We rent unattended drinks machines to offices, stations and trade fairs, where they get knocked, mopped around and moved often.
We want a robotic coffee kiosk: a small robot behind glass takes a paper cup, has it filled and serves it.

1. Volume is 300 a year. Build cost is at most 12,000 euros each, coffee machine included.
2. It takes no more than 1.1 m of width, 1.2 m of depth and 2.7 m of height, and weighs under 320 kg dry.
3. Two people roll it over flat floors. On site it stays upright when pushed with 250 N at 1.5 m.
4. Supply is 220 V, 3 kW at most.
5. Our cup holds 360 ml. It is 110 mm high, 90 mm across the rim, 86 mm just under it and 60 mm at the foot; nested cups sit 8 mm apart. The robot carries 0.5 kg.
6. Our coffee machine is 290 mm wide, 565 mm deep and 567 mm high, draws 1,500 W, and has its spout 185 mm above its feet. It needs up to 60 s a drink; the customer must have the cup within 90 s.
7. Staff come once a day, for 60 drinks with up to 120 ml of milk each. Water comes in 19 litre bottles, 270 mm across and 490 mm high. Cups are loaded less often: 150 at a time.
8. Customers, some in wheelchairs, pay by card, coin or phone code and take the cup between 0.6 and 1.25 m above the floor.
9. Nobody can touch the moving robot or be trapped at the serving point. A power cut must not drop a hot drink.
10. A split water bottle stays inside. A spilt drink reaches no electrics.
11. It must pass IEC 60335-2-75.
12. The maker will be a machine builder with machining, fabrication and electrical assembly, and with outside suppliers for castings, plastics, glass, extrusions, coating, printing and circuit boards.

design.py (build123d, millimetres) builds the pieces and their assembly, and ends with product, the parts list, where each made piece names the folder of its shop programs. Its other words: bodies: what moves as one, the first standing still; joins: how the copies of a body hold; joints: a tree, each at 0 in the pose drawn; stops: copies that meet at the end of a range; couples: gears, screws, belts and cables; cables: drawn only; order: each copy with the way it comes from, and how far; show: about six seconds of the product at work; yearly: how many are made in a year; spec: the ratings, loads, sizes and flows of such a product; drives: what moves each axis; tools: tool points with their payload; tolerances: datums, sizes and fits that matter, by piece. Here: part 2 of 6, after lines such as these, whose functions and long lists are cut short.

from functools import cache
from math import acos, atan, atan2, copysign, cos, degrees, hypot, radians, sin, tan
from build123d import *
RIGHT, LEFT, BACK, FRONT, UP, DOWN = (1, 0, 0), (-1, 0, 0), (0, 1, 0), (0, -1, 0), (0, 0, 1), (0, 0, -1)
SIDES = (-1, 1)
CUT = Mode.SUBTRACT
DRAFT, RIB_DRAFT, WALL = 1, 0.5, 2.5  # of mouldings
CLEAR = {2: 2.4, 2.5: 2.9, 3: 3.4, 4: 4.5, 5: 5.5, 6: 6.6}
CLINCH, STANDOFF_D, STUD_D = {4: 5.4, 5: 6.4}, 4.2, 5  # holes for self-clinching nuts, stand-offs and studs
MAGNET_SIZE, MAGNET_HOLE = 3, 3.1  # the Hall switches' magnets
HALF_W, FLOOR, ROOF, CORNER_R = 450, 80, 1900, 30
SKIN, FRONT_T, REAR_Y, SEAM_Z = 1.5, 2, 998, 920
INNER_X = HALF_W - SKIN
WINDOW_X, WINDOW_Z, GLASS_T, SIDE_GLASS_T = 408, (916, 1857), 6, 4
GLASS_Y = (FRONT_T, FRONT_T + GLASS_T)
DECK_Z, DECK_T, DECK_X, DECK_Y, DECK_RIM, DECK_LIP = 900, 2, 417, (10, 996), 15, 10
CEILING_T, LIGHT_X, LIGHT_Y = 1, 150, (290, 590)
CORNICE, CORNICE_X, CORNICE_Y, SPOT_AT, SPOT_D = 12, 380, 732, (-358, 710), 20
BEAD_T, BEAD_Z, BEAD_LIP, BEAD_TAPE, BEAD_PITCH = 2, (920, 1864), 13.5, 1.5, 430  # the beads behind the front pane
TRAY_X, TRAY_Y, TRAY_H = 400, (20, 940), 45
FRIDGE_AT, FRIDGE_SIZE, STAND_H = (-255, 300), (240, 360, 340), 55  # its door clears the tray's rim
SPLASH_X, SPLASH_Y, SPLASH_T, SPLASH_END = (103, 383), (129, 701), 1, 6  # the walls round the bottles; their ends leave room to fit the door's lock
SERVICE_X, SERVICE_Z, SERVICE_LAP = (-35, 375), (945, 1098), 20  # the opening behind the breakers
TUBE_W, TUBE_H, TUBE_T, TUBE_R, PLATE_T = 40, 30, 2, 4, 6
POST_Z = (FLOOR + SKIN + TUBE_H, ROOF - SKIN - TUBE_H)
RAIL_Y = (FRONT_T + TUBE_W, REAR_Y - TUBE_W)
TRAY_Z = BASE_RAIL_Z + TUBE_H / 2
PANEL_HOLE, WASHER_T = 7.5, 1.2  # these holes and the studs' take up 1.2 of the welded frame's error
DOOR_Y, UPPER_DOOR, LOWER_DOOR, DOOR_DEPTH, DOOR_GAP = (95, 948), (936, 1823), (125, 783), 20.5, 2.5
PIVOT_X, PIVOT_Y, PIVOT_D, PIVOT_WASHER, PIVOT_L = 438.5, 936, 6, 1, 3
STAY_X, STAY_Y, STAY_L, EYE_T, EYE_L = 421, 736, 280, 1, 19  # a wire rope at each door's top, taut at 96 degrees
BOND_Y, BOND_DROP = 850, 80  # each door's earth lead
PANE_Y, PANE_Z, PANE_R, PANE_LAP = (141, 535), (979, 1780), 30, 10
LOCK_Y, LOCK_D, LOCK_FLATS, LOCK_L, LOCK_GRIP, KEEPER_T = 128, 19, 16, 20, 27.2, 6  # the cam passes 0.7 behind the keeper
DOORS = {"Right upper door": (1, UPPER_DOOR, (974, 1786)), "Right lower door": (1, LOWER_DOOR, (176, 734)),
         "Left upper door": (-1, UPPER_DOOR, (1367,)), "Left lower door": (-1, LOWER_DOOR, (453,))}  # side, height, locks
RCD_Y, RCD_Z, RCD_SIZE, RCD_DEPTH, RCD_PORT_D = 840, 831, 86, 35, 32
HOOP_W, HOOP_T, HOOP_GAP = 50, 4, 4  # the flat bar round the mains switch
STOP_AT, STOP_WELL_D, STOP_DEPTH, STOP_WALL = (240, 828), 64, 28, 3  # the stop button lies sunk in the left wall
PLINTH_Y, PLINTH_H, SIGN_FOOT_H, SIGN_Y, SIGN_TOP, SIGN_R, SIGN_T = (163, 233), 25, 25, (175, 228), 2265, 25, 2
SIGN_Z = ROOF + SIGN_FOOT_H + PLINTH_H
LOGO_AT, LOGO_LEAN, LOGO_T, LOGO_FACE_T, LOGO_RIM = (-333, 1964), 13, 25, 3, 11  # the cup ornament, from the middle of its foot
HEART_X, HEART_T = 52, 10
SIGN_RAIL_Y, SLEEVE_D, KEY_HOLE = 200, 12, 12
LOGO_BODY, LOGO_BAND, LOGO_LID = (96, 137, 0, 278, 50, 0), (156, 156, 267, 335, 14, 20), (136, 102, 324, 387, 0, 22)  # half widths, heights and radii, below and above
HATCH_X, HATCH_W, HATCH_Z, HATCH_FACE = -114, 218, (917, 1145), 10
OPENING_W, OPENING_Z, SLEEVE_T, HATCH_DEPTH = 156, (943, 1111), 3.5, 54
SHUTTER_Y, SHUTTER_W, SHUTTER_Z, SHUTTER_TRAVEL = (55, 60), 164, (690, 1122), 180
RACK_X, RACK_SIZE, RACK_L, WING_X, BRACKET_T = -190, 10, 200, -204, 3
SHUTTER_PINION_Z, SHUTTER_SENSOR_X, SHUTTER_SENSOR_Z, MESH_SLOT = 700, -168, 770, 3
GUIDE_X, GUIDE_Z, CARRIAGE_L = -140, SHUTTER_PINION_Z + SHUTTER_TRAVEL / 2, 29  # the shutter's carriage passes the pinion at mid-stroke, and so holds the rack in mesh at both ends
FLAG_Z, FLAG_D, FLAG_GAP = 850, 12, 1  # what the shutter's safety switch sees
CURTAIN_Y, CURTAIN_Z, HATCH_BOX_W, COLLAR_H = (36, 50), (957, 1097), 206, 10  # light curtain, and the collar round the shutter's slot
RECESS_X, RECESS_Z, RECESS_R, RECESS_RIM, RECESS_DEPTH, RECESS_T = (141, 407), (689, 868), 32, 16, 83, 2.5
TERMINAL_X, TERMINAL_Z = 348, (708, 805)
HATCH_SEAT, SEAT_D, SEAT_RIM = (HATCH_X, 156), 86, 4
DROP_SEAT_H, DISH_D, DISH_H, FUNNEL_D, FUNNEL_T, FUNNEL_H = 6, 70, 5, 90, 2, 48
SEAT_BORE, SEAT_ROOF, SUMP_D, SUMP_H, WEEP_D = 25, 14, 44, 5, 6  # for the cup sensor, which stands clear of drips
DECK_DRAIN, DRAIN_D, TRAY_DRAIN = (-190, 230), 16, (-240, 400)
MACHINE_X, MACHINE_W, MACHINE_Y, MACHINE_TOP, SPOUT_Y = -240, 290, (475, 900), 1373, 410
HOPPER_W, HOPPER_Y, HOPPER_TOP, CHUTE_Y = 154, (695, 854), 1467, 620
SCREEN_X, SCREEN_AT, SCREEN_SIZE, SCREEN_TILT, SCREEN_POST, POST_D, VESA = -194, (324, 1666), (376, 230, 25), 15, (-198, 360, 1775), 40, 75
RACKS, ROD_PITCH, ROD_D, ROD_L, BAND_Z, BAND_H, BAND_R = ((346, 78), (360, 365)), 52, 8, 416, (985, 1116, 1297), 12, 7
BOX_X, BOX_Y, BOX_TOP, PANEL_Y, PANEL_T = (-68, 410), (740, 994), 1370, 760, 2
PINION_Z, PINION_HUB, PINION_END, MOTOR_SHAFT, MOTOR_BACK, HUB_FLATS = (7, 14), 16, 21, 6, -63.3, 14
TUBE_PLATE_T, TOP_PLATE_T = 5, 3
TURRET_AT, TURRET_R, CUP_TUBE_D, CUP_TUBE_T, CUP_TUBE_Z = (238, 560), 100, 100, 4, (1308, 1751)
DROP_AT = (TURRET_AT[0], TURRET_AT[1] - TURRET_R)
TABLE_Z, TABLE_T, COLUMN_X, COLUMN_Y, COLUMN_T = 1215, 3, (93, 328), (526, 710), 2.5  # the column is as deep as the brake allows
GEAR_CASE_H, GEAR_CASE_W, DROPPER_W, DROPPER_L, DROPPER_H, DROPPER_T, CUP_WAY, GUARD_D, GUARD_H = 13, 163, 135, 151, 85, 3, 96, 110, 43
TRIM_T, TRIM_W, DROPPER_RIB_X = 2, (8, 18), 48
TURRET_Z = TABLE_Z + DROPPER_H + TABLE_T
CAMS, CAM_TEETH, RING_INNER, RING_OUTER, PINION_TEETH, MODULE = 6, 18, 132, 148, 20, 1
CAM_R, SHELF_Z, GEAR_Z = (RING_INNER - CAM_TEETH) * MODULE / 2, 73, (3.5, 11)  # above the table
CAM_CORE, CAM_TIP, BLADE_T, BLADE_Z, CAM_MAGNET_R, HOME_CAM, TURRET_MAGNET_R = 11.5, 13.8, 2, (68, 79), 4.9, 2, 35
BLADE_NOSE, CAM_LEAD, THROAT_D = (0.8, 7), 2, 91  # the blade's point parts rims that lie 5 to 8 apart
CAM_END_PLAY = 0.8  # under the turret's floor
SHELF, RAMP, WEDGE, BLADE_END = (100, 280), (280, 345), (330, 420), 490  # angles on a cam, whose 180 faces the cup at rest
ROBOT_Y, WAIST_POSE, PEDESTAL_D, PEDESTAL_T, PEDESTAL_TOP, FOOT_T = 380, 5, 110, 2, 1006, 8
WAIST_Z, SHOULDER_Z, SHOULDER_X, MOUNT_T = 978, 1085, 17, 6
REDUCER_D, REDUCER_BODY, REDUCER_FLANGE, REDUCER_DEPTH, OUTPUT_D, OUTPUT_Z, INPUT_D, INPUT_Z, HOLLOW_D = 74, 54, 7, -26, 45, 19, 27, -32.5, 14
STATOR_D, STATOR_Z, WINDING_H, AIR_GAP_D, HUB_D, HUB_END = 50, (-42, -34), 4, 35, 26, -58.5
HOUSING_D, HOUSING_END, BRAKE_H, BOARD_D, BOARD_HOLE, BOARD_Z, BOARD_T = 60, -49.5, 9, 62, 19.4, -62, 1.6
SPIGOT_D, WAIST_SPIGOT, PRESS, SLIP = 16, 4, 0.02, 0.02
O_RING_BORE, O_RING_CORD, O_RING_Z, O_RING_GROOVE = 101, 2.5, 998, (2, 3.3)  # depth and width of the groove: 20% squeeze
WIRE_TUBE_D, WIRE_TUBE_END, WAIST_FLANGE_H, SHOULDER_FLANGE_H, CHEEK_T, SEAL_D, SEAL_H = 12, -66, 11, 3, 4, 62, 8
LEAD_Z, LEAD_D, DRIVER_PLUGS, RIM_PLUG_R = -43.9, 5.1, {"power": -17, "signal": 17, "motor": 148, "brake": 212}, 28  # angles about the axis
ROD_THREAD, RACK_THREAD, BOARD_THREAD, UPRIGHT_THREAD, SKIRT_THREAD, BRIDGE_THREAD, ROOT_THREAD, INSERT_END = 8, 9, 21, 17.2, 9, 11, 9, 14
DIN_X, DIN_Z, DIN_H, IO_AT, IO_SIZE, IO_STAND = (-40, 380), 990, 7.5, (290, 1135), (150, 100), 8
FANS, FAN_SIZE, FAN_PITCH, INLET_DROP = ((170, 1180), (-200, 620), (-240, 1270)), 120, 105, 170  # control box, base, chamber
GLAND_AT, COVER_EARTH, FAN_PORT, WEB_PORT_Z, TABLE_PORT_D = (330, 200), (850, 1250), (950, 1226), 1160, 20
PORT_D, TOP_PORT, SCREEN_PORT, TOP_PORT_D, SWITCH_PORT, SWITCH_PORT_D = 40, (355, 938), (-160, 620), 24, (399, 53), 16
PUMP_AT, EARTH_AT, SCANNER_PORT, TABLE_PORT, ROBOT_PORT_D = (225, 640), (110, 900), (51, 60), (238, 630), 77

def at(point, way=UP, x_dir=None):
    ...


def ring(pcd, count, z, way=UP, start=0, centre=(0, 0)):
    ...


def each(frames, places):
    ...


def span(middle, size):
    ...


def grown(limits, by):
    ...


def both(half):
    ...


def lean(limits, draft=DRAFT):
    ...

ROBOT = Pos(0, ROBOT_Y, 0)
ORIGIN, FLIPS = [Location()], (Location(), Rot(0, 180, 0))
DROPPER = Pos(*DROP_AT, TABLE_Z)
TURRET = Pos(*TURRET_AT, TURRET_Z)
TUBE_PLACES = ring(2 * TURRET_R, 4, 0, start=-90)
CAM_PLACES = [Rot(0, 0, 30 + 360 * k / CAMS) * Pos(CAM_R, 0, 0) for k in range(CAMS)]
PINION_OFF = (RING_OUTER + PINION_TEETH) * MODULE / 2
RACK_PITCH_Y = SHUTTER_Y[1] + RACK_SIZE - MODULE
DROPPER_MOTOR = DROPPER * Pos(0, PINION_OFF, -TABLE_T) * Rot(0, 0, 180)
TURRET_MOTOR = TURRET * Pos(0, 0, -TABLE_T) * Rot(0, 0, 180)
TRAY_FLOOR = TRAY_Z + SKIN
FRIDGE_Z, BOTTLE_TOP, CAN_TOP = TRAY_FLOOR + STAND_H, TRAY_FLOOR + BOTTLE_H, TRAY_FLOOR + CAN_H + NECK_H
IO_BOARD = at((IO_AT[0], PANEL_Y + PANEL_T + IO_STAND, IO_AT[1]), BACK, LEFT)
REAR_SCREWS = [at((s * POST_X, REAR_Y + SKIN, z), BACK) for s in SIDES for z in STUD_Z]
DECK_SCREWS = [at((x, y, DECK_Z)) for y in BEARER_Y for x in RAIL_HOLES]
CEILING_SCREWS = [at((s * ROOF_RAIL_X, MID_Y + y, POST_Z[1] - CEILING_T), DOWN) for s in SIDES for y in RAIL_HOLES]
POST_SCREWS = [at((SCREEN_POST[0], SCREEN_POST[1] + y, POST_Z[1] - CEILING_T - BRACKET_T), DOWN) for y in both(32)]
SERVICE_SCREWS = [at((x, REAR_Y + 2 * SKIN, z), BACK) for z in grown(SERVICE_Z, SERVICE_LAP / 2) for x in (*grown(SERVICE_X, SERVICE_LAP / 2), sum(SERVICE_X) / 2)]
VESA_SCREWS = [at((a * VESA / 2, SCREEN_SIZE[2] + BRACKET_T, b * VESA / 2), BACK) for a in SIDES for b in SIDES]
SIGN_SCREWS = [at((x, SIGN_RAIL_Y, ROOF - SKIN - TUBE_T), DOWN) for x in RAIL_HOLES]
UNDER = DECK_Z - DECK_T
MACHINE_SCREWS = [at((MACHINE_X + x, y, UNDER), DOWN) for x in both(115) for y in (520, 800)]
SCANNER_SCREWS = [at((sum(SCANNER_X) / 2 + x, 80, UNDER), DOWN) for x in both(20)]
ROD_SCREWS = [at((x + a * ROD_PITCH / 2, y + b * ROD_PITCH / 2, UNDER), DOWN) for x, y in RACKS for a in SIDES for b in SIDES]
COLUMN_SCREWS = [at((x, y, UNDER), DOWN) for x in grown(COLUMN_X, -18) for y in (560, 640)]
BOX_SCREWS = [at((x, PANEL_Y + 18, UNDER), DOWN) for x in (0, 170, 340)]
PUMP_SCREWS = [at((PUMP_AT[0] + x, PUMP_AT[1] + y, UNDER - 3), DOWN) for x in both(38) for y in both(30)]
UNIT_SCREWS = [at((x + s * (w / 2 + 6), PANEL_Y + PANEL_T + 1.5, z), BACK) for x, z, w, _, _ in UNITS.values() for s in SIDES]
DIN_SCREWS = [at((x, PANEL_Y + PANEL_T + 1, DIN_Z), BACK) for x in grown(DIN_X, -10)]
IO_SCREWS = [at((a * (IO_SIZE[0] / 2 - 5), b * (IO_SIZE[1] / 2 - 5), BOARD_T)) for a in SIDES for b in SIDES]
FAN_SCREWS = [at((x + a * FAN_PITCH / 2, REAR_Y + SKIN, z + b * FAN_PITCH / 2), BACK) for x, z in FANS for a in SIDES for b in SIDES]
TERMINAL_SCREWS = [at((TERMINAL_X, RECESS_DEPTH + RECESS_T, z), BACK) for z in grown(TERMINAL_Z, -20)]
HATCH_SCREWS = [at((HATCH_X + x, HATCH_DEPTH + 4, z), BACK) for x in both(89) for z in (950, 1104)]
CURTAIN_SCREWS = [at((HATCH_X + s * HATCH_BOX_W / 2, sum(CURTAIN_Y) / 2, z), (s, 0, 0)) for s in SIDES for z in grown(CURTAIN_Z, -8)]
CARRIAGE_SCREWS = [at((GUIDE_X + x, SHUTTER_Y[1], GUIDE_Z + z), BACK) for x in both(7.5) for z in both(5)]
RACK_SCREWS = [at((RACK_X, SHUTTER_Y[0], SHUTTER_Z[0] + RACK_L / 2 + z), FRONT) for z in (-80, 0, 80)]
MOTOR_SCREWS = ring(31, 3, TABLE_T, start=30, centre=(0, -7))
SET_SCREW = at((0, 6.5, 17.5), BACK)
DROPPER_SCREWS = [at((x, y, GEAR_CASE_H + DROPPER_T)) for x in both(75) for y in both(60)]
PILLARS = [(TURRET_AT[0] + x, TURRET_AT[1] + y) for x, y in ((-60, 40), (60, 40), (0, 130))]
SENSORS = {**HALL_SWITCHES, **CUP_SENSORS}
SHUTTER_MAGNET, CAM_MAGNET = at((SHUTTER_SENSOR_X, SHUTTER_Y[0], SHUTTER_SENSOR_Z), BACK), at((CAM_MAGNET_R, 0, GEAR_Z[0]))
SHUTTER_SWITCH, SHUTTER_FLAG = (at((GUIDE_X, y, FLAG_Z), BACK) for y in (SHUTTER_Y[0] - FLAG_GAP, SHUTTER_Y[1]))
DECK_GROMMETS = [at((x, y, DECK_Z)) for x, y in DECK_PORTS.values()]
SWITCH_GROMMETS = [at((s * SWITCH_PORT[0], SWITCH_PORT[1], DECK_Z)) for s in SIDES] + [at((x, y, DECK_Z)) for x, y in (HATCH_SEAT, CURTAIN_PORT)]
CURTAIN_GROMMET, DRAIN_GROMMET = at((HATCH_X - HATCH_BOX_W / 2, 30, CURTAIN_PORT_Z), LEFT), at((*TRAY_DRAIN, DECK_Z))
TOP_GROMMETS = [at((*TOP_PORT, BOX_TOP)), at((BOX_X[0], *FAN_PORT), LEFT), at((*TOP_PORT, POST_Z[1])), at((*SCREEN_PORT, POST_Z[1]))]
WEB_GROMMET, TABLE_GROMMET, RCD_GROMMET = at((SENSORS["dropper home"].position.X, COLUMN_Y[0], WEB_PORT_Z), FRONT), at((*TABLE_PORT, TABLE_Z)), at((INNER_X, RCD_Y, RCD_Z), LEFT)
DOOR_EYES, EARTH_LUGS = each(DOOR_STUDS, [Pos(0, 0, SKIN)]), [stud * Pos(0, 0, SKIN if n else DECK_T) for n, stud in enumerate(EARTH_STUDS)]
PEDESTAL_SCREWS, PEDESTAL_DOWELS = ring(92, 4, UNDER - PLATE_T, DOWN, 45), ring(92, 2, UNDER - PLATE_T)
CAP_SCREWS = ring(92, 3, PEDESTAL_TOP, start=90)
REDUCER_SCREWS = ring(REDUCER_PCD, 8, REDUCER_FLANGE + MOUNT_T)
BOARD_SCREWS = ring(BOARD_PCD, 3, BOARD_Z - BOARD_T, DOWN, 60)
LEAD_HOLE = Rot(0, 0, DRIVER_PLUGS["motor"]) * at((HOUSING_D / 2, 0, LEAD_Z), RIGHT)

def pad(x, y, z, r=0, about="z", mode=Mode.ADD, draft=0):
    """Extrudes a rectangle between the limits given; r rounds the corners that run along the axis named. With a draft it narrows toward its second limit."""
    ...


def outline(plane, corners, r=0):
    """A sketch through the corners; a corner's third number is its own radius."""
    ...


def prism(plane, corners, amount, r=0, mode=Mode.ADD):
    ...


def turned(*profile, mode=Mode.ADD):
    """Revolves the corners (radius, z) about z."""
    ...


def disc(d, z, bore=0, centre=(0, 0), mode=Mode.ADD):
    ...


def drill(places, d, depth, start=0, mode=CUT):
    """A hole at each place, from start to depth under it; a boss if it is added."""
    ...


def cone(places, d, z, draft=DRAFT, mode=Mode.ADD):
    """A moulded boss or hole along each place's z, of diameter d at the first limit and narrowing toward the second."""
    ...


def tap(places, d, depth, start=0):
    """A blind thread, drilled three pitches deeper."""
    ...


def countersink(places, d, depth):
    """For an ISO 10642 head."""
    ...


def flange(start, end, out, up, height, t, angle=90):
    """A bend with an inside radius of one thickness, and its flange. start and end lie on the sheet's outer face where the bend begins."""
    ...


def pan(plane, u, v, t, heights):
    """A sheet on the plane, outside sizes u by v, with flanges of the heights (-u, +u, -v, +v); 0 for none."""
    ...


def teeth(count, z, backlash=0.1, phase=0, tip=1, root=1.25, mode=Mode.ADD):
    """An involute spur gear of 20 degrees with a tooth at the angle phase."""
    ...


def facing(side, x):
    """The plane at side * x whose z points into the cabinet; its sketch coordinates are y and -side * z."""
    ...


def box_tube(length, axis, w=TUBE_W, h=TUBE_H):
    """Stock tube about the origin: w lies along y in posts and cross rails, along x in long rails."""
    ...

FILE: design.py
def make_glazing_tape():  # 2 thick before it is squeezed
    x, y = INNER_X - TUBE_H - 2 * BEAD_T, GLASS_Y[1] + BEAD_TAPE
    return make_block((x - 6, x), (y - 2, y), both((BEAD_Z[1] - BEAD_Z[0]) / 2))


def grille(places):
    with BuildSketch(*places) as slots:
        with GridLocations(0, 10, 1, 9):
            SlotOverall(90, 5)
    extrude(slots.sketch, amount=-SKIN, mode=CUT)


def make_rear_panel():
    y = (REAR_Y, REAR_Y + SKIN)
    with BuildPart() as panel:
        pad(both(HALF_W), y, (FLOOR, ROOF), CORNER_R, "y")
        grille([at((x, y[1], z), BACK, RIGHT) for x, z in (*FANS, *[(x, z - INLET_DROP) for x, z in FANS[1:]])])  # at each fan, and an inlet under the last two
        pad(SERVICE_X, y, SERVICE_Z, 6, "y", CUT)
        drill(SERVICE_SCREWS, CLINCH[4], 2 * SKIN)
        drill(REAR_SCREWS, PANEL_HOLE, SKIN)
        drill(FAN_SCREWS, CLEAR[4], SKIN)
        drill([at((GLAND_AT[0], y[1], GLAND_AT[1]), BACK)], 20.4, SKIN)
        drill(EARTH_LUGS[2:3], STUD_D, SKIN)
    return panel.part


def make_service_cover():
    """Comes off for the breakers and the fuses, and carries the control box's air inlet."""
    y = (REAR_Y + SKIN, REAR_Y + 2 * SKIN)
    with BuildPart() as cover:
        pad(grown(SERVICE_X, SERVICE_LAP), y, grown(SERVICE_Z, SERVICE_LAP), 6, "y")
        grille([at((FANS[0][0], y[1], FANS[0][1] - INLET_DROP), BACK, RIGHT)])
        drill(SERVICE_SCREWS, CLEAR[4], SKIN)
        drill(EARTH_LUGS[4:5], STUD_D, SKIN)
    return cover.part


def make_stop_well():
    r, rim = STOP_WELL_D / 2, STOP_DEPTH + 2
    with BuildPart() as well:
        turned((0, -STOP_WALL), (r, -STOP_WALL), (r, STOP_DEPTH), (r + 5, STOP_DEPTH), (r + 5, rim - 1), (r + 4, rim), (r - STOP_WALL, rim), (r - STOP_WALL, 0), (0, 0))
        drill(ORIGIN, 22.3, STOP_WALL)
    return well.part


def make_switch_guard():
    """A flat bar bent round the mains switch, which takes the knocks. It is open below, where the door is."""
    inner, low = RCD_SIZE / 2 + HOOP_GAP, RCD_Z - RCD_SIZE / 2
    outer = inner + HOOP_T
    with BuildPart() as guard:
        prism(Plane.YZ.offset(HALF_W), [(RCD_Y + outer, low), (RCD_Y + outer, RCD_Z + outer, 10), (RCD_Y - outer, RCD_Z + outer, 10), (RCD_Y - outer, low),
                                        (RCD_Y - inner, low), (RCD_Y - inner, RCD_Z + inner, 6), (RCD_Y + inner, RCD_Z + inner, 6), (RCD_Y + inner, low)], HOOP_W)
    return guard.part


def make_rear_liner():
    y = (REAR_Y - CEILING_T, REAR_Y)
    with BuildPart() as liner:
        pad(both(DECK_X), y, (DECK_Z + 2, POST_Z[1] - CORNICE))
        for x, z in FANS[::2]:  # behind the control box and the coffee machine
            pad(span(x, 140), y, (z - 230, z + 70), 10, "y", CUT)
        pad(grown(SERVICE_X, SERVICE_LAP), y, grown(SERVICE_Z, SERVICE_LAP), 10, "y", CUT)
    return liner.part


def make_door(name):
    """A pan that turns on two pivots at its rear edge."""
    side, z, locks = DOORS[name]
    with BuildPart() as door:
        pan(facing(side, HALF_W), DOOR_Y, sorted(-side * h for h in z), SKIN, [DOOR_DEPTH] * 4)
        drill([at((side * PIVOT_X, PIVOT_Y, z[1]))], PIVOT_D + 0.3, z[1] - z[0])
        drill([at((side * PIVOT_X, y, z[1])) for y in (STAY_Y, BOND_Y)], STUD_D, SKIN)
        for h in locks:  # two flats keep the barrel from turning
            with BuildSketch(at((side * HALF_W, LOCK_Y, h), (side, 0, 0), FRONT)):
                Circle(LOCK_D / 2 + 0.15)
                Rectangle(2 * LOCK_D, LOCK_FLATS + 0.3, mode=Mode.INTERSECT)
            extrude(amount=-SKIN, mode=CUT)
        if name == "Right upper door":
            pad((INNER_X, HALF_W), PANE_Y, PANE_Z, PANE_R, "x", CUT)
    return door.part


def make_side_pane():
    with BuildPart() as pane:
        pad((INNER_X - SIDE_GLASS_T, INNER_X), grown(PANE_Y, PANE_LAP), grown(PANE_Z, PANE_LAP), PANE_R + PANE_LAP, "x")
    return pane.part


def make_door_liner():
    with BuildPart() as liner:
        pad((-INNER_X, CEILING_T - INNER_X), (PANE_Y[0] + 5, PANE_Y[1] + 30), grown(PANE_Z, PANE_LAP), PANE_R + PANE_LAP, "x")
    return liner.part


def make_deck():
    with BuildPart() as deck:
        pan(Plane.XY.offset(UNDER), both(DECK_X), DECK_Y, DECK_T, [DECK_RIM + DECK_T] * 2 + [DECK_LIP + DECK_T, DECK_RIM + DECK_T])
        pad(span(HATCH_X, SHUTTER_W + 4), grown(SHUTTER_Y, 1.5), (UNDER, DECK_Z), 2, mode=CUT)
        for x, y, d in ((0, ROBOT_Y, ROBOT_PORT_D), (MACHINE_X, CHUTE_Y, 110), (*SCANNER_PORT, 12)):
            drill([at((x, y, DECK_Z))], d, DECK_T)
        drill(DECK_GROMMETS, PORT_D, DECK_T)
        drill(SWITCH_GROMMETS + [DRAIN_GROMMET], SWITCH_PORT_D, DECK_T)
        drill([at((*DECK_DRAIN, DECK_Z))], DRAIN_D + 0.5, DECK_T)
        with Locations((*DECK_DRAIN, DECK_Z)):
            Cone(DRAIN_D / 2, DRAIN_D / 2 + 1.5, 1.5, align=(Align.CENTER, Align.CENTER, Align.MAX), mode=CUT)
        drill(DECK_SCREWS, PANEL_HOLE, DECK_T)
        drill(MACHINE_SCREWS + COLUMN_SCREWS + BOX_SCREWS, CLEAR[5], DECK_T)
        drill(SCANNER_SCREWS + ROD_SCREWS, CLEAR[4], DECK_T)
        drill(each([ROBOT], PEDESTAL_SCREWS), CLEAR[6], PLATE_T + DECK_T)
        drill(each([ROBOT], PEDESTAL_DOWELS), 5.5, 0, -PLATE_T - DECK_T)
        drill(PUMP_SCREWS, CLINCH[4], 3 + DECK_T)
        drill(EARTH_LUGS[:1], STUD_D, DECK_T)
    return deck.part


def make_ceiling():
    z = (POST_Z[1] - CEILING_T, POST_Z[1])
    with BuildPart() as ceiling:
        pad(both(DECK_X), DECK_Y, z)
        pad(both(LIGHT_X), LIGHT_Y, z, 3, mode=CUT)
        drill(CEILING_SCREWS + POST_SCREWS, CLEAR[5], 5)
        drill(TOP_GROMMETS[2:], TOP_PORT_D, CEILING_T)
        drill([at((*SPOT_AT, z[1]))], SPOT_D + 0.2, CEILING_T)
        drill(SIGN_SCREWS, KEY_HOLE, 0, -TUBE_H)  # for the sign's bolts
    return ceiling.part


CORNICE_L = 2 * (CORNICE_X + CORNICE), CORNICE_Y - RAIL_Y[0]  # rear and sides


def make_cornice(length):
    with BuildPart() as bar:
        pad(both(length / 2), both(CORNICE / 2), (-CORNICE, 0))
    return bar.part


def make_leak_tray():
    """A channel; its two ends are welded on all along, so that it holds 20 litres beside what stands in it."""
    with BuildPart() as tray:
        pan(Plane.XY.offset(TRAY_Z), both(TRAY_X), grown(TRAY_Y, -SKIN), SKIN, [TRAY_H, TRAY_H, 0, 0])
    return tray.part


def make_tray_end():
    with BuildPart() as end:
        prism(Plane.XZ, [(-TRAY_X, 0, 2 * SKIN), (TRAY_X, 0, 2 * SKIN), (TRAY_X, TRAY_H), (-TRAY_X, TRAY_H)], SKIN)
    return end.part


def make_splash_wall():
    """Stands round the bottles on three sides. What leaks leaves by the gaps at its foot, away from the tray's near rim."""
    x, t = SPLASH_X[0], SPLASH_T
    with BuildPart() as wall:
        pan(Plane.YZ.offset(x), SPLASH_Y, (TRAY_FLOOR, BOTTLE_TOP), t, [SPLASH_X[1] + SPLASH_END - x] * 2 + [0, 0])
        for y in (225, 415, 605):
            pad((x, x + t), span(y, 140), (TRAY_FLOOR, TRAY_FLOOR + 30), mode=CUT)
        pad(span(SPLASH_X[1] - t / 2, 2), SPLASH_Y, (BOTTLE_TOP - 40, BOTTLE_TOP), mode=CUT)  # the panel's ears drop in here
    return wall.part


def make_splash_panel():
    """Closes the wall on the door's side, and lifts off for the bottles. Its flanges lie inside the wall's ends, and stop under the hooks, so that one sheet yields both."""
    x, t = SPLASH_X[1], SPLASH_T
    with BuildPart() as panel:
        pad((x - t, x), grown(SPLASH_Y, -3.5), (TRAY_FLOOR, BOTTLE_TOP))
        pad((x - t, x), grown(SPLASH_Y, 15), (BOTTLE_TOP - 39, BOTTLE_TOP))
        for s, end in zip(SIDES, SPLASH_Y):
            pad((x - t, x), (end + s, end + 15 * s), (BOTTLE_TOP - 60, BOTTLE_TOP))  # hooks that hold the wall's ends
            flange((x, end - 3.5 * s, TRAY_FLOOR), (x, end - 3.5 * s, BOTTLE_TOP - 62), (0, s, 0), LEFT, 20, t)
    return panel.part


def make_fridge_stand():
    with BuildPart() as stand:
        pan(Plane.YX, both(FRIDGE_SIZE[1] / 2), both(FRIDGE_SIZE[0] / 2), SKIN, [STAND_H, STAND_H, 0, 0])
    return stand.part


# Sign
def make_plinth():
    with BuildPart() as plinth:
        box_tube(both(HALF_W - SIGN_T), "x", PLINTH_Y[1] - PLINTH_Y[0], PLINTH_H)
        drill([at((p.position.X, p.position.Y - sum(PLINTH_Y) / 2, PLINTH_H / 2)) for p in SIGN_SCREWS], SLEEVE_D + 0.2, PLINTH_H)
    return plinth.part


def make_sign_foot():
    with BuildPart() as foot:
        bore, top = CLEAR[5] / 2, SIGN_FOOT_H + PLINTH_H
        turned((bore, 0), (14, 0), (14, SIGN_FOOT_H), (SLEEVE_D / 2, SIGN_FOOT_H), (SLEEVE_D / 2, top - 0.5), (SLEEVE_D / 2 - 0.5, top), (bore, top))
    return foot.part


def make_plinth_cap():
    with BuildPart() as cap:
        pad(both(SIGN_T / 2), both((PLINTH_Y[1] - PLINTH_Y[0]) / 2), both(PLINTH_H / 2), TUBE_R, "x")
    return cap.part


def sign_plate(y, bottom):
    x, top, r = INNER_X - 0.2, SIGN_TOP - SKIN - 0.2, SIGN_R - SKIN - 0.2
    prism(Plane.XZ.offset(-y[1]), [(-x, bottom), (x, bottom), (x, top, r), (-x, top, r)], y[1] - y[0])
    return x


def make_sign_face():
    with BuildPart() as face:
        x = sign_plate((SIGN_Y[0], SIGN_Y[0] + SIGN_T), SIGN_Z + 2 * SIGN_T)
        flange((-x, SIGN_Y[0], SIGN_Z + 2 * SIGN_T), (x, SIGN_Y[0], SIGN_Z + 2 * SIGN_T), DOWN, BACK, SIGN_Y[1] - SIGN_Y[0] - SKIN, SIGN_T)
        drill(SIGN_SCREWS, CLINCH[5], 60)
    return face.part


def make_sign_back():
    with BuildPart() as back:
        sign_plate((SIGN_Y[1] - SKIN, SIGN_Y[1]), SIGN_Z)
    return back.part


def make_sign_band():
    with BuildPart() as band:
        pad(both(HALF_W), SIGN_Y, (ROOF, SIGN_TOP), SIGN_R, "y")
        pad(both(INNER_X), SIGN_Y, (ROOF, SIGN_TOP - SKIN), SIGN_R - SKIN, "y", CUT)
        split(bisect_by=Plane.XY.offset(SIGN_Z))
    return band.part


def logo_field(sizes, inset):
    low, high, z0, z1, *radii = sizes
    radii = [max(r - inset, 2) if inset else r for r in radii]
    return [(-low + inset, z0 + inset, radii[0]), (low - inset, z0 + inset, radii[0]), (high - inset, z1 - inset, radii[1]), (-high + inset, z1 - inset, radii[1])]


def make_ornament():
    """The black body of the cup on the sign."""
    with BuildPart() as cup:
        for sizes in (LOGO_BODY, LOGO_BAND, LOGO_LID):
            prism(Plane.XY, logo_field(sizes, 0), LOGO_T)
        fillet([e for e in cup.edges().filter_by(Axis.Z) if e.center().Y > 200 and 125 < abs(e.center().X) < 135.9], 3)
    return cup.part


def make_ornament_face(sizes):
    with BuildPart() as face:
        prism(Plane.XY.offset(LOGO_T), logo_field(sizes, LOGO_RIM), LOGO_FACE_T)
    return face.part


def make_heart():
    foot = LOGO_LID[3]
    with BuildPart() as heart:
        with BuildSketch(Plane.XY.offset(LOGO_T - HEART_T)):
            with BuildLine():
                Line((-9, foot), (9, foot))
                for s in SIDES:
                    flank = ThreePointArc((s * 9, foot), (s * 19, foot + 11), (s * 24, foot + 24))
                    ThreePointArc(flank @ 1, (s * 16, foot + 41), (0, foot + 36))
            make_face()
        extrude(amount=HEART_T, dir=UP)
    return heart.part


# Hatch, shutter and recess
def make_hatch_frame():
    width, opening, (face, back), end = span(HATCH_X, HATCH_W), span(HATCH_X, OPENING_W), (GLASS_Y[0] - HATCH_FACE, GLASS_Y[0]), HATCH_DEPTH - SKIN
    inside = face + 3
    with BuildPart() as frame:
        pad(width, (back, face), HATCH_Z, 16, "y", draft=DRAFT)
        fillet(frame.faces().sort_by(Axis.Y)[0].edges(), 3)
        pad(grown(width, -WALL), (back, inside), grown(HATCH_Z, -WALL), 16 - WALL, "y", CUT, DRAFT)
        pad(grown(opening, SLEEVE_T), (inside, end), grown(OPENING_Z, SLEEVE_T), 6, "y", draft=RIB_DRAFT)
        cone(HATCH_SCREWS, 6.6, (inside - HATCH_DEPTH - 4, end - HATCH_DEPTH - 4), RIB_DRAFT)
        for p in HATCH_SCREWS:  # ribs from the bosses to the sleeve
            x, z = p.position.X, p.position.Z
            pad((x, x + (10 if x < HATCH_X else -10)), (inside, end - 2), span(z, 2.2), about="y", draft=RIB_DRAFT)
        more = lean((face, end), RIB_DRAFT)
        pad(grown(opening, more), (end, face), grown(OPENING_Z, more), 3, "y", CUT, RIB_DRAFT)
        cone(HATCH_SCREWS, 2.45, (-4 - SKIN, -27), RIB_DRAFT, CUT)
        pad(grown(opening, 2 * SLEEVE_T), (end, CURTAIN_Y[0] + 3), grown(CURTAIN_Z, -3), about="y", mode=CUT, draft=DRAFT)  # the light curtain looks through here
    return frame.part


def make_hatch_box():
    """Screwed to the frame's bosses; its flanges stop short of the glass, and the edge of its opening lies behind the frame's sleeve."""
    with BuildPart() as box:
        pan(Plane.XZ.offset(-HATCH_DEPTH), span(HATCH_X, HATCH_BOX_W), (DECK_Z + COLLAR_H + 2, HATCH_Z[1] - 5), SKIN, [HATCH_DEPTH - GLASS_Y[1] - 0.8] * 4)
        pad(span(HATCH_X, OPENING_W + 4), (HATCH_DEPTH - SKIN, HATCH_DEPTH), grown(OPENING_Z, 2), 4, "y", CUT)
        drill(HATCH_SCREWS, CLEAR[3], 4 + SKIN)
        drill(CURTAIN_SCREWS, CLEAR[3], SKIN)
        drill([CURTAIN_GROMMET], SWITCH_PORT_D, SKIN)
    return box.part


def make_slot_collar():
    """Keeps what is spilt on the deck out of the shutter's drive."""
    with BuildPart() as collar:
        pad(span(HATCH_X, SHUTTER_W + 18), grown(SHUTTER_Y, 8), (DECK_Z, DECK_Z + COLLAR_H), 5)
        pad(span(HATCH_X, SHUTTER_W + 4), grown(SHUTTER_Y, 1.5), (DECK_Z, DECK_Z + COLLAR_H), 2, mode=CUT)
    return collar.part


def make_shutter_flag():
    with BuildPart() as flag:
        disc(FLAG_D, (SHUTTER_Y[0] - SHUTTER_Y[1], 0))
    return flag.part


GUIDE_PITCH, GUIDE_EDGE = HATCH_SCREWS[1].position.Z - HATCH_SCREWS[0].position.Z, -SHUTTER_W / 2 - 1.5
GUIDE_SECTION = [(GUIDE_EDGE + x, HATCH_DEPTH + y) for x, y in ((-11.5, 0), (0, 0), (0, 7.5), (5, 7.5), (5, 9.5), (-2.3, 9.5), (-2.3, 4), (-11.5, 4))]
GUIDE_SCREWS = [at((HATCH_SCREWS[0].position.X - HATCH_X, HATCH_DEPTH + 4, z), BACK) for z in both(GUIDE_PITCH / 2)]
GUIDE_ENDS = both(GUIDE_PITCH / 2 + 18)


def make_shutter_guide():
    with BuildPart() as guide:
        prism(Plane.XY.offset(GUIDE_ENDS[0]), GUIDE_SECTION, GUIDE_ENDS[1] - GUIDE_ENDS[0])
        drill(GUIDE_SCREWS, CLEAR[3], 4)
    return guide.part


def make_shutter():
    left, right = span(HATCH_X, SHUTTER_W)
    with BuildPart() as pane:
        prism(Plane.XZ.offset(-SHUTTER_Y[1]), [(left, SHUTTER_Z[0]), (GUIDE_X + 18, SHUTTER_Z[0]), (GUIDE_X + 18, 800, 20), (right, 880, 20), (right, SHUTTER_Z[1]), (left, SHUTTER_Z[1])], SHUTTER_Y[1] - SHUTTER_Y[0], 3)
        drill(CARRIAGE_SCREWS + RACK_SCREWS, CLEAR[3], SHUTTER_Y[1] - SHUTTER_Y[0])
        drill([SHUTTER_MAGNET], MAGNET_HOLE, 0, SHUTTER_Y[0] - SHUTTER_Y[1])
        drill([SHUTTER_FLAG], FLAG_D + 0.3, SHUTTER_Y[1] - SHUTTER_Y[0])
    return pane.part


RACK_STEP = radians(180) * MODULE
RACK_GAPS = [SHUTTER_PINION_Z + RACK_STEP * k for k in range(-2, 60)]


def make_rack():
    half = lambda depth: RACK_STEP / 4 + 0.05 - depth * tan(radians(20))
    with BuildPart() as rack:
        pad(span(RACK_X, RACK_SIZE), (SHUTTER_Y[1], SHUTTER_Y[1] + RACK_SIZE), (SHUTTER_Z[0], SHUTTER_Z[0] + RACK_L))
        with BuildSketch(Plane.YZ.offset(RACK_X)):
            with Locations(*[(RACK_PITCH_Y, z) for z in RACK_GAPS]):
                Polygon((MODULE, -half(-MODULE)), (MODULE, half(-MODULE)), (-1.25 * MODULE, half(1.25 * MODULE)), (-1.25 * MODULE, -half(1.25 * MODULE)), align=None)
        extrude(amount=RACK_SIZE, both=True, mode=CUT)
        tap(RACK_SCREWS, 3, RACK_THREAD, SHUTTER_Y[1] - SHUTTER_Y[0])
    return rack.part


def make_pinion():
    with BuildPart() as pinion:
        teeth(PINION_TEETH, PINION_Z)
        disc(PINION_HUB, (PINION_Z[1], PINION_END))
        disc(MOTOR_SHAFT, (PINION_Z[0], PINION_END), mode=CUT)
        drill([SET_SCREW], 3, 6.5, -1.5)
    return pinion.part


def make_recess():
    with BuildPart() as recess:
        pad(RECESS_X, (-3, 0), RECESS_Z, RECESS_R, "y")
        fillet(recess.faces().sort_by(Axis.Y)[0].edges(), 2)
        for rim, y, mode in ((RECESS_RIM - RECESS_T, (0, RECESS_DEPTH + RECESS_T), Mode.ADD), (RECESS_RIM, (-3, RECESS_DEPTH), CUT)):
            pad(grown(RECESS_X, -rim), y, grown(RECESS_Z, -rim), RECESS_R - rim, "y", mode, DRAFT)
        fillet(recess.faces().sort_by(Axis.Y)[-1].edges(), RECESS_T + 1.2)
        fillet(recess.faces().filter_by(Axis.Y).sort_by(Axis.Y)[-2].edges(), 1.2)
        chamfer(recess.faces().sort_by(Axis.Y)[0].inner_wires()[0].edges(), 2)
        drill(TERMINAL_SCREWS, CLEAR[4], RECESS_T)
        drill([at((TERMINAL_X, RECESS_DEPTH, sum(TERMINAL_Z) / 2), FRONT)], 12, RECESS_T)
    return recess.part


# Fittings of the chamber
WEEP_HOLE, WEEP_DEPTH = at((0, SEAT_D / 2, OPENING_Z[0] - DECK_Z - SUMP_H), BACK), (SEAT_D - SUMP_D + WEEP_D) / 2


def make_hatch_seat():
    """Its rim keeps a fumbled cup from sliding off. Drips gather in the sump, and leave by the hole at the rear."""
    r, height, sump = SEAT_D / 2, OPENING_Z[0] - DECK_Z, SUMP_D / 2
    top = height + SEAT_RIM
    with BuildPart() as seat:
        turned((0, 0), (r - 0.5, 0), (r, 0.5), (r, top - 1), (r - 1, top), (r - 3, top), (r - 4, height), (sump + 2, height), (sump, height - SUMP_H), (0, height - SUMP_H))
        drill([at((0, 0, height))], SEAT_BORE, height, SEAT_ROOF)
        drill([at((0, 0, height))], 8, height)
        drill([WEEP_HOLE], WEEP_D, WEEP_DEPTH)
        with Locations(WEEP_HOLE * Pos(0, 0, -WEEP_DEPTH)):
            Cone(0, WEEP_D / 2, 0.3 * WEEP_D, align=(Align.CENTER, Align.CENTER, Align.MAX), mode=CUT)
    return seat.part


def make_drop_seat():
    """Its dish centres the falling cup."""
    r, seat, rim = FUNNEL_D / 2 + 2, FUNNEL_D / 2 + 0.2, DROP_SEAT_H + DISH_H
    with BuildPart() as dish:
        turned((0, 0), (r - 0.5, 0), (r, 0.5), (r, rim + 4), (seat + 0.5, rim + 4), (seat, rim + 3.5), (seat, rim), (FUNNEL_D / 2 - FUNNEL_T - 2, rim), (DISH_D / 2, DROP_SEAT_H), (0, DROP_SEAT_H))
    return dish.part


def make_drop_sleeve():
    """Clear, and so high that the cup can't topple."""
    with BuildPart() as sleeve:
        disc(FUNNEL_D, (DISH_H, FUNNEL_H), FUNNEL_D - 2 * FUNNEL_T)
    return sleeve.part


def make_screen_post():
    with BuildPart() as post:
        disc(POST_D, (SCREEN_POST[2], POST_Z[1] - CEILING_T - BRACKET_T), POST_D - 2 * TUBE_T)
    return post.part


def make_post_flange():
    top = POST_Z[1] - CEILING_T
    with BuildPart() as plate:
        disc(84, (top - BRACKET_T, top), centre=SCREEN_POST[:2])
        drill(POST_SCREWS, CLEAR[5], BRACKET_T)
    return plate.part


def make_screen_bracket():
    """A leg along the screen's back (VESA 75), and a level tab under the post."""
    back, t, turn = SCREEN_SIZE[2], BRACKET_T, radians(90 + SCREEN_TILT)
    rise = (SCREEN_POST[2] - SCREEN_AT[1] - back * sin(radians(SCREEN_TILT))) / cos(radians(SCREEN_TILT)) - 2 * t * tan(turn / 2)
    with BuildPart() as bracket:
        prism(Plane.XZ.offset(-back - t), [(-50, -50, 8), (50, -50, 8), (50, rise), (-50, rise)], t)
        flange((-50, back, rise), (50, back, rise), UP, BACK, 72, t, degrees(turn))
        drill(VESA_SCREWS, CLEAR[4], t)
    return bracket.part


def make_rack_rod():
    with BuildPart() as rod:
        disc(ROD_D, (0, ROD_L))
        tap([at((0, 0, 0), DOWN)], 4, ROD_THREAD)
    return rod.part


def make_rack_band():
    half, eyes = ROD_PITCH / 2 + BAND_R, ring(ROD_PITCH * 2 ** 0.5, 4, 0, start=45)
    with BuildPart() as band:
        pad(both(half), both(half), (0, BAND_H), BAND_R, draft=DRAFT)
        pad(both(half - WALL), both(half - WALL), (0, BAND_H - WALL), BAND_R - WALL, mode=CUT, draft=DRAFT)
        cone(eyes, 2 * BAND_R - 1.2, (BAND_H - WALL, 0), RIB_DRAFT)
        pad(both(23), both(23), (BAND_H - WALL, BAND_H), 9, mode=CUT)
        cone(eyes, ROD_D + 0.35, (0, BAND_H), RIB_DRAFT, CUT)
    return band.part


def make_control_cover():
    with BuildPart() as cover:
        depth = BOX_Y[1] - BOX_Y[0] - 4
        pan(Plane.ZX.offset(BOX_Y[0]), (DECK_Z, BOX_TOP), BOX_X, SKIN, [55, depth, depth, depth])
        drill(BOX_SCREWS, CLEAR[5], DECK_T + SKIN)
        drill(EARTH_LUGS[3:4], STUD_D, SKIN)
        drill(TOP_GROMMETS[:2], TOP_PORT_D, SKIN)
    return cover.part


def make_control_plate():
    with BuildPart() as plate:
        pan(Plane.ZX.offset(PANEL_Y), (DECK_Z + SKIN, BOX_TOP - 20), grown(BOX_X, -14), PANEL_T, [32, 0, 0, 0])
        drill(BOX_SCREWS, CLINCH[5], 8)
        drill(UNIT_SCREWS + DIN_SCREWS, CLINCH[4], 5)
        drill(each([IO_BOARD], IO_SCREWS), STANDOFF_D, 15)
    return plate.part


def make_io_board():
    with BuildPart() as board:
        pad(both(IO_SIZE[0] / 2), both(IO_SIZE[1] / 2), (0, BOARD_T))
        drill(IO_SCREWS, 3.2, BOARD_T)
    return board.part


# Cup dispenser
def make_column():
    top, t = TABLE_Z - TABLE_T, COLUMN_T
    with BuildPart() as column:
        pan(Plane.ZX.offset(COLUMN_Y[0]), (DECK_Z + 2 * t, top), COLUMN_X, t, [0, 0] + [COLUMN_Y[1] - COLUMN_Y[0]] * 2)
        for x, inward in zip(COLUMN_X, (RIGHT, LEFT)):  # feet
            flange((x, COLUMN_Y[0] + 15, DECK_Z + 2 * t), (x, 660, DECK_Z + 2 * t), DOWN, inward, 30, t)
        drill(COLUMN_SCREWS, CLINCH[5], DECK_T + t)
        drill([WEB_GROMMET], SWITCH_PORT_D, t)
        drill([SENSORS["cup dropped"]], 8, 6)
    return column.part


def make_column_trim():
    x, top = grown(COLUMN_X, -2 * COLUMN_T), TABLE_Z - 12
    with BuildPart() as trim:
        pad(x, (COLUMN_Y[0] - TRIM_T, COLUMN_Y[0]), (DECK_Z + 2 * COLUMN_T, top), 2, "y")
        pad(grown(x, -TRIM_W[0]), (COLUMN_Y[0] - TRIM_T, COLUMN_Y[0]), (DECK_Z - 10, top - TRIM_W[1]), 4, "y", CUT)
    return trim.part

def make_table():
    (left, right), (nose_left, nose_right), front = grown(COLUMN_X, 4), span(DROP_AT[0], GEAR_CASE_W + 4), DROP_AT[1] - GEAR_CASE_W / 2 - 2
    with BuildPart() as table:
        prism(Plane.XY.offset(TABLE_Z - TABLE_T), [(nose_left, front), (nose_right, front), (right, COLUMN_Y[0] - 4), (right, COLUMN_Y[1]), (left, COLUMN_Y[1]), (left, COLUMN_Y[0] - 4), (nose_left, COLUMN_Y[0] - 4)], TABLE_T, 6)
        drill([DROPPER], 111, TABLE_T)
        drill([DROPPER_MOTOR], 12.5, 0, -TABLE_T)
        countersink(each([DROPPER_MOTOR], MOTOR_SCREWS), 3, TABLE_T)
        drill(each([DROPPER], DROPPER_SCREWS), 3, 20)
        drill([at((x, y, TABLE_Z)) for x, y in PILLARS], CLEAR[4], TABLE_T)
        drill([SENSORS["dropper home"]], 8, TABLE_T)
        drill([TABLE_GROMMET], TABLE_PORT_D, TABLE_T)
    return table.part


def gear_case_plan(z, inset=0, mode=Mode.ADD, draft=0):
    pad(both(GEAR_CASE_W / 2 - inset), grown((-GEAR_CASE_W / 2, PINION_OFF + 15), -inset), z, 6 - inset, mode=mode, draft=draft)


def make_dropper_base():
    """The tray of the ring gear, and under it the guard that steadies the falling cup."""
    floor, posts = GEAR_Z[0], each(DROPPER_SCREWS, [Pos(0, 0, -GEAR_CASE_H - DROPPER_T)])
    with BuildPart() as base:
        gear_case_plan((0, GEAR_CASE_H), draft=DRAFT)
        gear_case_plan((GEAR_CASE_H, floor), WALL + 0.2, CUT, DRAFT)
        cone(posts, 8.4, (floor, GEAR_CASE_H))
        cone(ORIGIN, GUARD_D, (0, -GUARD_H))
        cone(ORIGIN, GUARD_D - 2 * WALL - 1, (-GUARD_H, 0), RIB_DRAFT, CUT)
        cone(ORIGIN, CUP_WAY + 0.2, (floor, 0), mode=CUT)
        disc(145, (1.2, floor), 137, mode=CUT)  # the ring's track
        cone([Pos(0, PINION_OFF)], 13, (floor, 0), mode=CUT)
        cone(CAM_PLACES, 6.45, (floor, 0), RIB_DRAFT, CUT)
        cone(posts, CLEAR[3] + 0.2, (GEAR_CASE_H, 0), RIB_DRAFT, CUT)
    return base.part


def make_dropper_body():
    top, rim, pinion = DROPPER_H - DROPPER_T, GEAR_CASE_H + DROPPER_T, [Pos(0, PINION_OFF)]
    with BuildPart() as body:
        gear_case_plan((GEAR_CASE_H, rim))
        pad(both(DROPPER_W / 2), both(DROPPER_L / 2), (GEAR_CASE_H, DROPPER_H), 10, draft=DRAFT)
        fillet(body.faces().sort_by(Axis.Z)[-1].edges(), 2.5)
        for x in both(DROPPER_RIB_X):  # ribs on the front
            pad(span(x, 4), (-DROPPER_L / 2 - 1.5, 4 - DROPPER_L / 2), (rim, top), draft=DRAFT)
        for s in SIDES:  # keep the ring gear down
            pad(span(s * RING_OUTER * MODULE / 2 - 2.5 * s, WALL), both(15), (GEAR_Z[1] + 0.5, GEAR_CASE_H))
        cone(pinion, 23, (rim, PINION_END + 0.5))  # hood over the pinion's hub
        pad(both(DROPPER_W / 2 - WALL), both(DROPPER_L / 2 - WALL), (GEAR_CASE_H, top), 10 - WALL, mode=CUT, draft=DRAFT)
        cone(pinion, 18.2, (GEAR_CASE_H, PINION_END - 2), mode=CUT)
        turned((0, top), (THROAT_D / 2, top), (CUP_WAY / 2, DROPPER_H), (0, DROPPER_H), mode=CUT)  # leads a fresh stack in between the cams
        drill(each(CAM_PLACES, [Pos(0, 0, DROPPER_H)]), 6.4, DROPPER_T)
        drill(DROPPER_SCREWS, CLEAR[3], DROPPER_T)
    return body.part


def make_ring_gear():
    with BuildPart() as gear:
        teeth(RING_OUTER, GEAR_Z, 0.25)
        teeth(RING_INNER, GEAR_Z, -0.25, 30, 1.25, 0.8, CUT)
        disc(144, (1.5, GEAR_Z[0]), 138)
    return gear.part


def make_scroll_cam():
    """In one turn the blade enters above the lowest rim and takes the stack, the shelf runs out, the wedge pushes that cup off, and the ramp lowers the next rim onto the shelf.
    All six cams are put in with their magnet's pocket pointing outward."""
    (low, high), top, tip = BLADE_Z, DROPPER_H - DROPPER_T - 0.7, DROPPER_H - CAM_END_PLAY

    def section(angle, z, more=0):
        return outline(Plane.XZ.rotated((0, 0, angle)), [(r, z[k]) for r, k in ((CAM_CORE - 1 - more, 0), (CAM_TIP + more, 0), (CAM_TIP + more, 1), (CAM_CORE - 1 - more, 1))])

    with BuildPart() as cam:
        revolve(section(RAMP[0], BLADE_Z), Axis.Z, WEDGE[1] - RAMP[0])
        for (start, end), rise, z in ((RAMP, high - SHELF_Z, (SHELF_Z, SHELF_Z + 10)), (WEDGE, high - BLADE_T - low, (low - 10, low))):
            sweep(section(start, z, 1), Edge.make_helix(rise * 360 / (end - start), rise, CAM_CORE, center=(0, 0, z[0])).rotate(Axis.Z, start), is_frenet=True, mode=CUT)
        revolve(section(WEDGE[1], (high - BLADE_T, high)), Axis.Z, BLADE_END - WEDGE[1])
        prism(Plane.YZ.rotated((0, 0, BLADE_END)), [(0, high - BLADE_T + BLADE_NOSE[0]), (0, high), (-BLADE_NOSE[1], high)], CAM_TIP + 1, mode=CUT)
        revolve(section(SHELF[0], (SHELF_Z - BLADE_T, SHELF_Z)), Axis.Z, SHELF[1] - SHELF[0])
        turned((0, 0.5), (2.6, 0.5), (3, 0.9), (3, GEAR_Z[0] + 1), (5, GEAR_Z[0] + 1), (5, low - 7), (CAM_CORE, low - 1), (CAM_CORE, top - CAM_LEAD), (CAM_CORE - CAM_LEAD, top), (3, top), (3, tip - 0.4), (2.6, tip), (0, tip))
        teeth(CAM_TEETH, GEAR_Z, 0.15)
        drill([CAM_MAGNET], MAGNET_HOLE, 0, -MAGNET_SIZE)
    return cam.part


def make_turret_floor():
    with BuildPart() as plate:
        disc(300, (-TABLE_T, 0))
        drill(TUBE_PLACES[:1], CUP_WAY, TABLE_T)
        disc(12.5, (-TABLE_T, 0), mode=CUT)
        countersink(each([TURRET.inverse() * TURRET_MOTOR], MOTOR_SCREWS), 3, TABLE_T)
        countersink([at((x - TURRET_AT[0], y - TURRET_AT[1], 0)) for x, y in PILLARS], 4, TABLE_T)
        drill([TURRET.inverse() * SENSORS["turret home"]], 8, TABLE_T)
    return plate.part


CAROUSEL_Z, SOCKET_TOP, HUB_TOP = (2, CUP_TUBE_Z[0] - TURRET_Z), 22, 11.5
TURRET_MAGNETS = ring(2 * TURRET_MAGNET_R, 4, CAROUSEL_Z[0])


def make_turret_hub():
    with BuildPart() as hub:
        extrude(hexagon(HUB_FLATS, PINION_Z[0]), amount=PINION_END - PINION_Z[0])
        disc(MOTOR_SHAFT, (PINION_Z[0], PINION_END), mode=CUT)
        drill([SET_SCREW], 3, 6.5, -1.5)
    return hub.part


def make_carousel():
    low, seat = CAROUSEL_Z
    with BuildPart() as carousel:
        disc(2 * TURRET_R, CAROUSEL_Z)
        cone(TUBE_PLACES, CUP_TUBE_D + 6.5, (low, SOCKET_TOP))
        for reach, wall in ((both(50), both(WALL / 2)), (both(WALL / 2), both(50))):  # ribs
            pad(reach, wall, (seat, HUB_TOP - 0.5), draft=RIB_DRAFT)
        cone(ORIGIN, 20.5, (seat, HUB_TOP))
        cone(TURRET_MAGNETS, 6.5, (seat - low, seat - low + 2))
        disc(58, (0, low), 58 - 2 * WALL)  # slides on the floor, and keeps the weight off the motor
        cone(TUBE_PLACES, CUP_TUBE_D + 0.8, (SOCKET_TOP, seat), mode=CUT)
        drill(TUBE_PLACES, CUP_WAY, 0, -seat)
        drill(TURRET_MAGNETS, MAGNET_HOLE, 0, -MAGNET_SIZE)
        loft([hexagon(HUB_FLATS + play, z).rotate(Axis.Z, -45) for play, z in ((0.3, low), (0.12, HUB_TOP))], ruled=True, mode=CUT)
    return carousel.part


def make_cup_tube():
    with BuildPart() as tube:
        disc(CUP_TUBE_D, (0, CUP_TUBE_Z[1] - CUP_TUBE_Z[0]), CUP_TUBE_D - 2 * CUP_TUBE_T)
    return tube.part


def make_tube_plate(t=-TUBE_PLATE_T, hole=CUP_TUBE_D + 0.8):
    """Keeps the tubes' tops in place. It lifts off, and each tube then comes out of its socket to be filled."""
    with BuildPart() as plate:
        with BuildSketch() as face:
            Circle(TURRET_R)
            with Locations(*TUBE_PLACES):
                Circle(CUP_TUBE_D / 2 + 6)
            fillet([v for v in face.vertices() if abs(hypot(v.X, v.Y) - TURRET_R) < 1], 10)
            with Locations(*TUBE_PLACES):
                Circle(hole / 2, mode=CUT)
        extrude(amount=t)
    return plate.part


def make_top_plate():
    return make_tube_plate(TOP_PLATE_T, CUP_TUBE_D - 2 * CUP_TUBE_T + 1)


# Robot: pedestal
SHELF_TOP, SEAL_Z = WAIST_Z + REDUCER_FLANGE + MOUNT_T, PEDESTAL_TOP - SEAL_H - 0.3
PEDESTAL_BORE, PEDESTAL_Z = PEDESTAL_D - 2 * PEDESTAL_T, (DECK_Z + 1, PEDESTAL_TOP - 3.2)
SHELF_T, PEDESTAL_STOCK = 8, 3


def make_pedestal_foot():
    with BuildPart() as foot:
        disc(PEDESTAL_BORE - 0.2, (DECK_Z, DECK_Z + FOOT_T), ROBOT_PORT_D)
        drill(PEDESTAL_SCREWS, 6, 20)
        drill(PEDESTAL_DOWELS, 5 - PRESS, 0, -20)
    return foot.part


def make_pedestal_tube():
    """Bored from both ends: foot and shelf each stop on a shoulder, and the O-ring has a lead-in of 20 degrees."""
    (low, top), r, seat, foot, shelf = PEDESTAL_Z, PEDESTAL_D / 2, PEDESTAL_BORE / 2, DECK_Z + FOOT_T, SHELF_TOP - SHELF_T
    with BuildPart() as tube:
        turned((r, low), (r, top), (seat + 0.7, top), (seat, top - 2), (seat, shelf), (r - PEDESTAL_STOCK, shelf), (r - PEDESTAL_STOCK, foot), (seat, foot), (seat, low + 0.5), (seat + 0.5, low))
    return tube.part


def make_pedestal_shelf():
    """The reducer's seat and pilot are cut after welding, true to the foot."""
    top = REDUCER_FLANGE + MOUNT_T
    with BuildPart() as shelf:
        disc(PEDESTAL_BORE - 0.2, (top - SHELF_T, top), REDUCER_BODY + SLIP)
        disc(REDUCER_D + 1, (top - SHELF_T, REDUCER_FLANGE), mode=CUT)
        chamfer(shelf.faces().filter_by(Axis.Z).sort_by(Axis.Z)[1].inner_wires()[0].edges(), 0.4)
        drill(REDUCER_SCREWS, CLEAR[3], MOUNT_T)
        drill(each([Pos(0, 0, -WAIST_Z)], CAP_SCREWS), 3, 25)
    return shelf.part


def make_seal_cap(groove=True):
    r, spigot, seat, top, floor = PEDESTAL_D / 2, PEDESTAL_BORE / 2 - 0.3, SEAL_D / 2, PEDESTAL_TOP, SEAL_Z
    with BuildPart() as cap:
        turned((28.5, floor - 1.2), (39, floor - 1.2), (39, SHELF_TOP), (spigot - 3, SHELF_TOP), (spigot, SHELF_TOP + 3), (spigot, top - 3), (r, top - 3),
               (r, top - 1.5), (r - 1.5, top), (seat + 0.5, top), (seat, top - 0.5), (seat, floor), (28.5, floor))
        countersink(CAP_SCREWS, 3, top - SHELF_TOP)
        if groove:
            disc(PEDESTAL_D, span(O_RING_Z, O_RING_GROOVE[1]), PEDESTAL_BORE - 2 * O_RING_GROOVE[0], mode=CUT)
    return cap.part


# Robot: the drive of waist and shoulder
def make_motor_housing():
    pilot, seat, r, floor = REDUCER_BODY / 2 + 0.01, STATOR_D / 2 + 0.02, HOUSING_D / 2, HOUSING_END + 3
    with BuildPart() as housing:
        turned((pilot + 0.5, 0), (REDUCER_D / 2, 0), (REDUCER_D / 2, -REDUCER_FLANGE), (r, -REDUCER_FLANGE), (r, HOUSING_END + 0.5), (r - 0.5, HOUSING_END),
               (14, HOUSING_END), (14, floor), (23.8, floor), (23.8, STATOR_Z[0]), (seat, STATOR_Z[0]), (seat, REDUCER_DEPTH - 2), (seat + 1, REDUCER_DEPTH - 1),
               (pilot, REDUCER_DEPTH - 1), (pilot, -0.5))
        drill(REDUCER_SCREWS, 3, MOUNT_T + 2 * REDUCER_FLANGE)
        tap(BOARD_SCREWS, 2.5, BOARD_THREAD, 14)
        drill([LEAD_HOLE], LEAD_D, 8)  # the motor's leads
    return housing.part
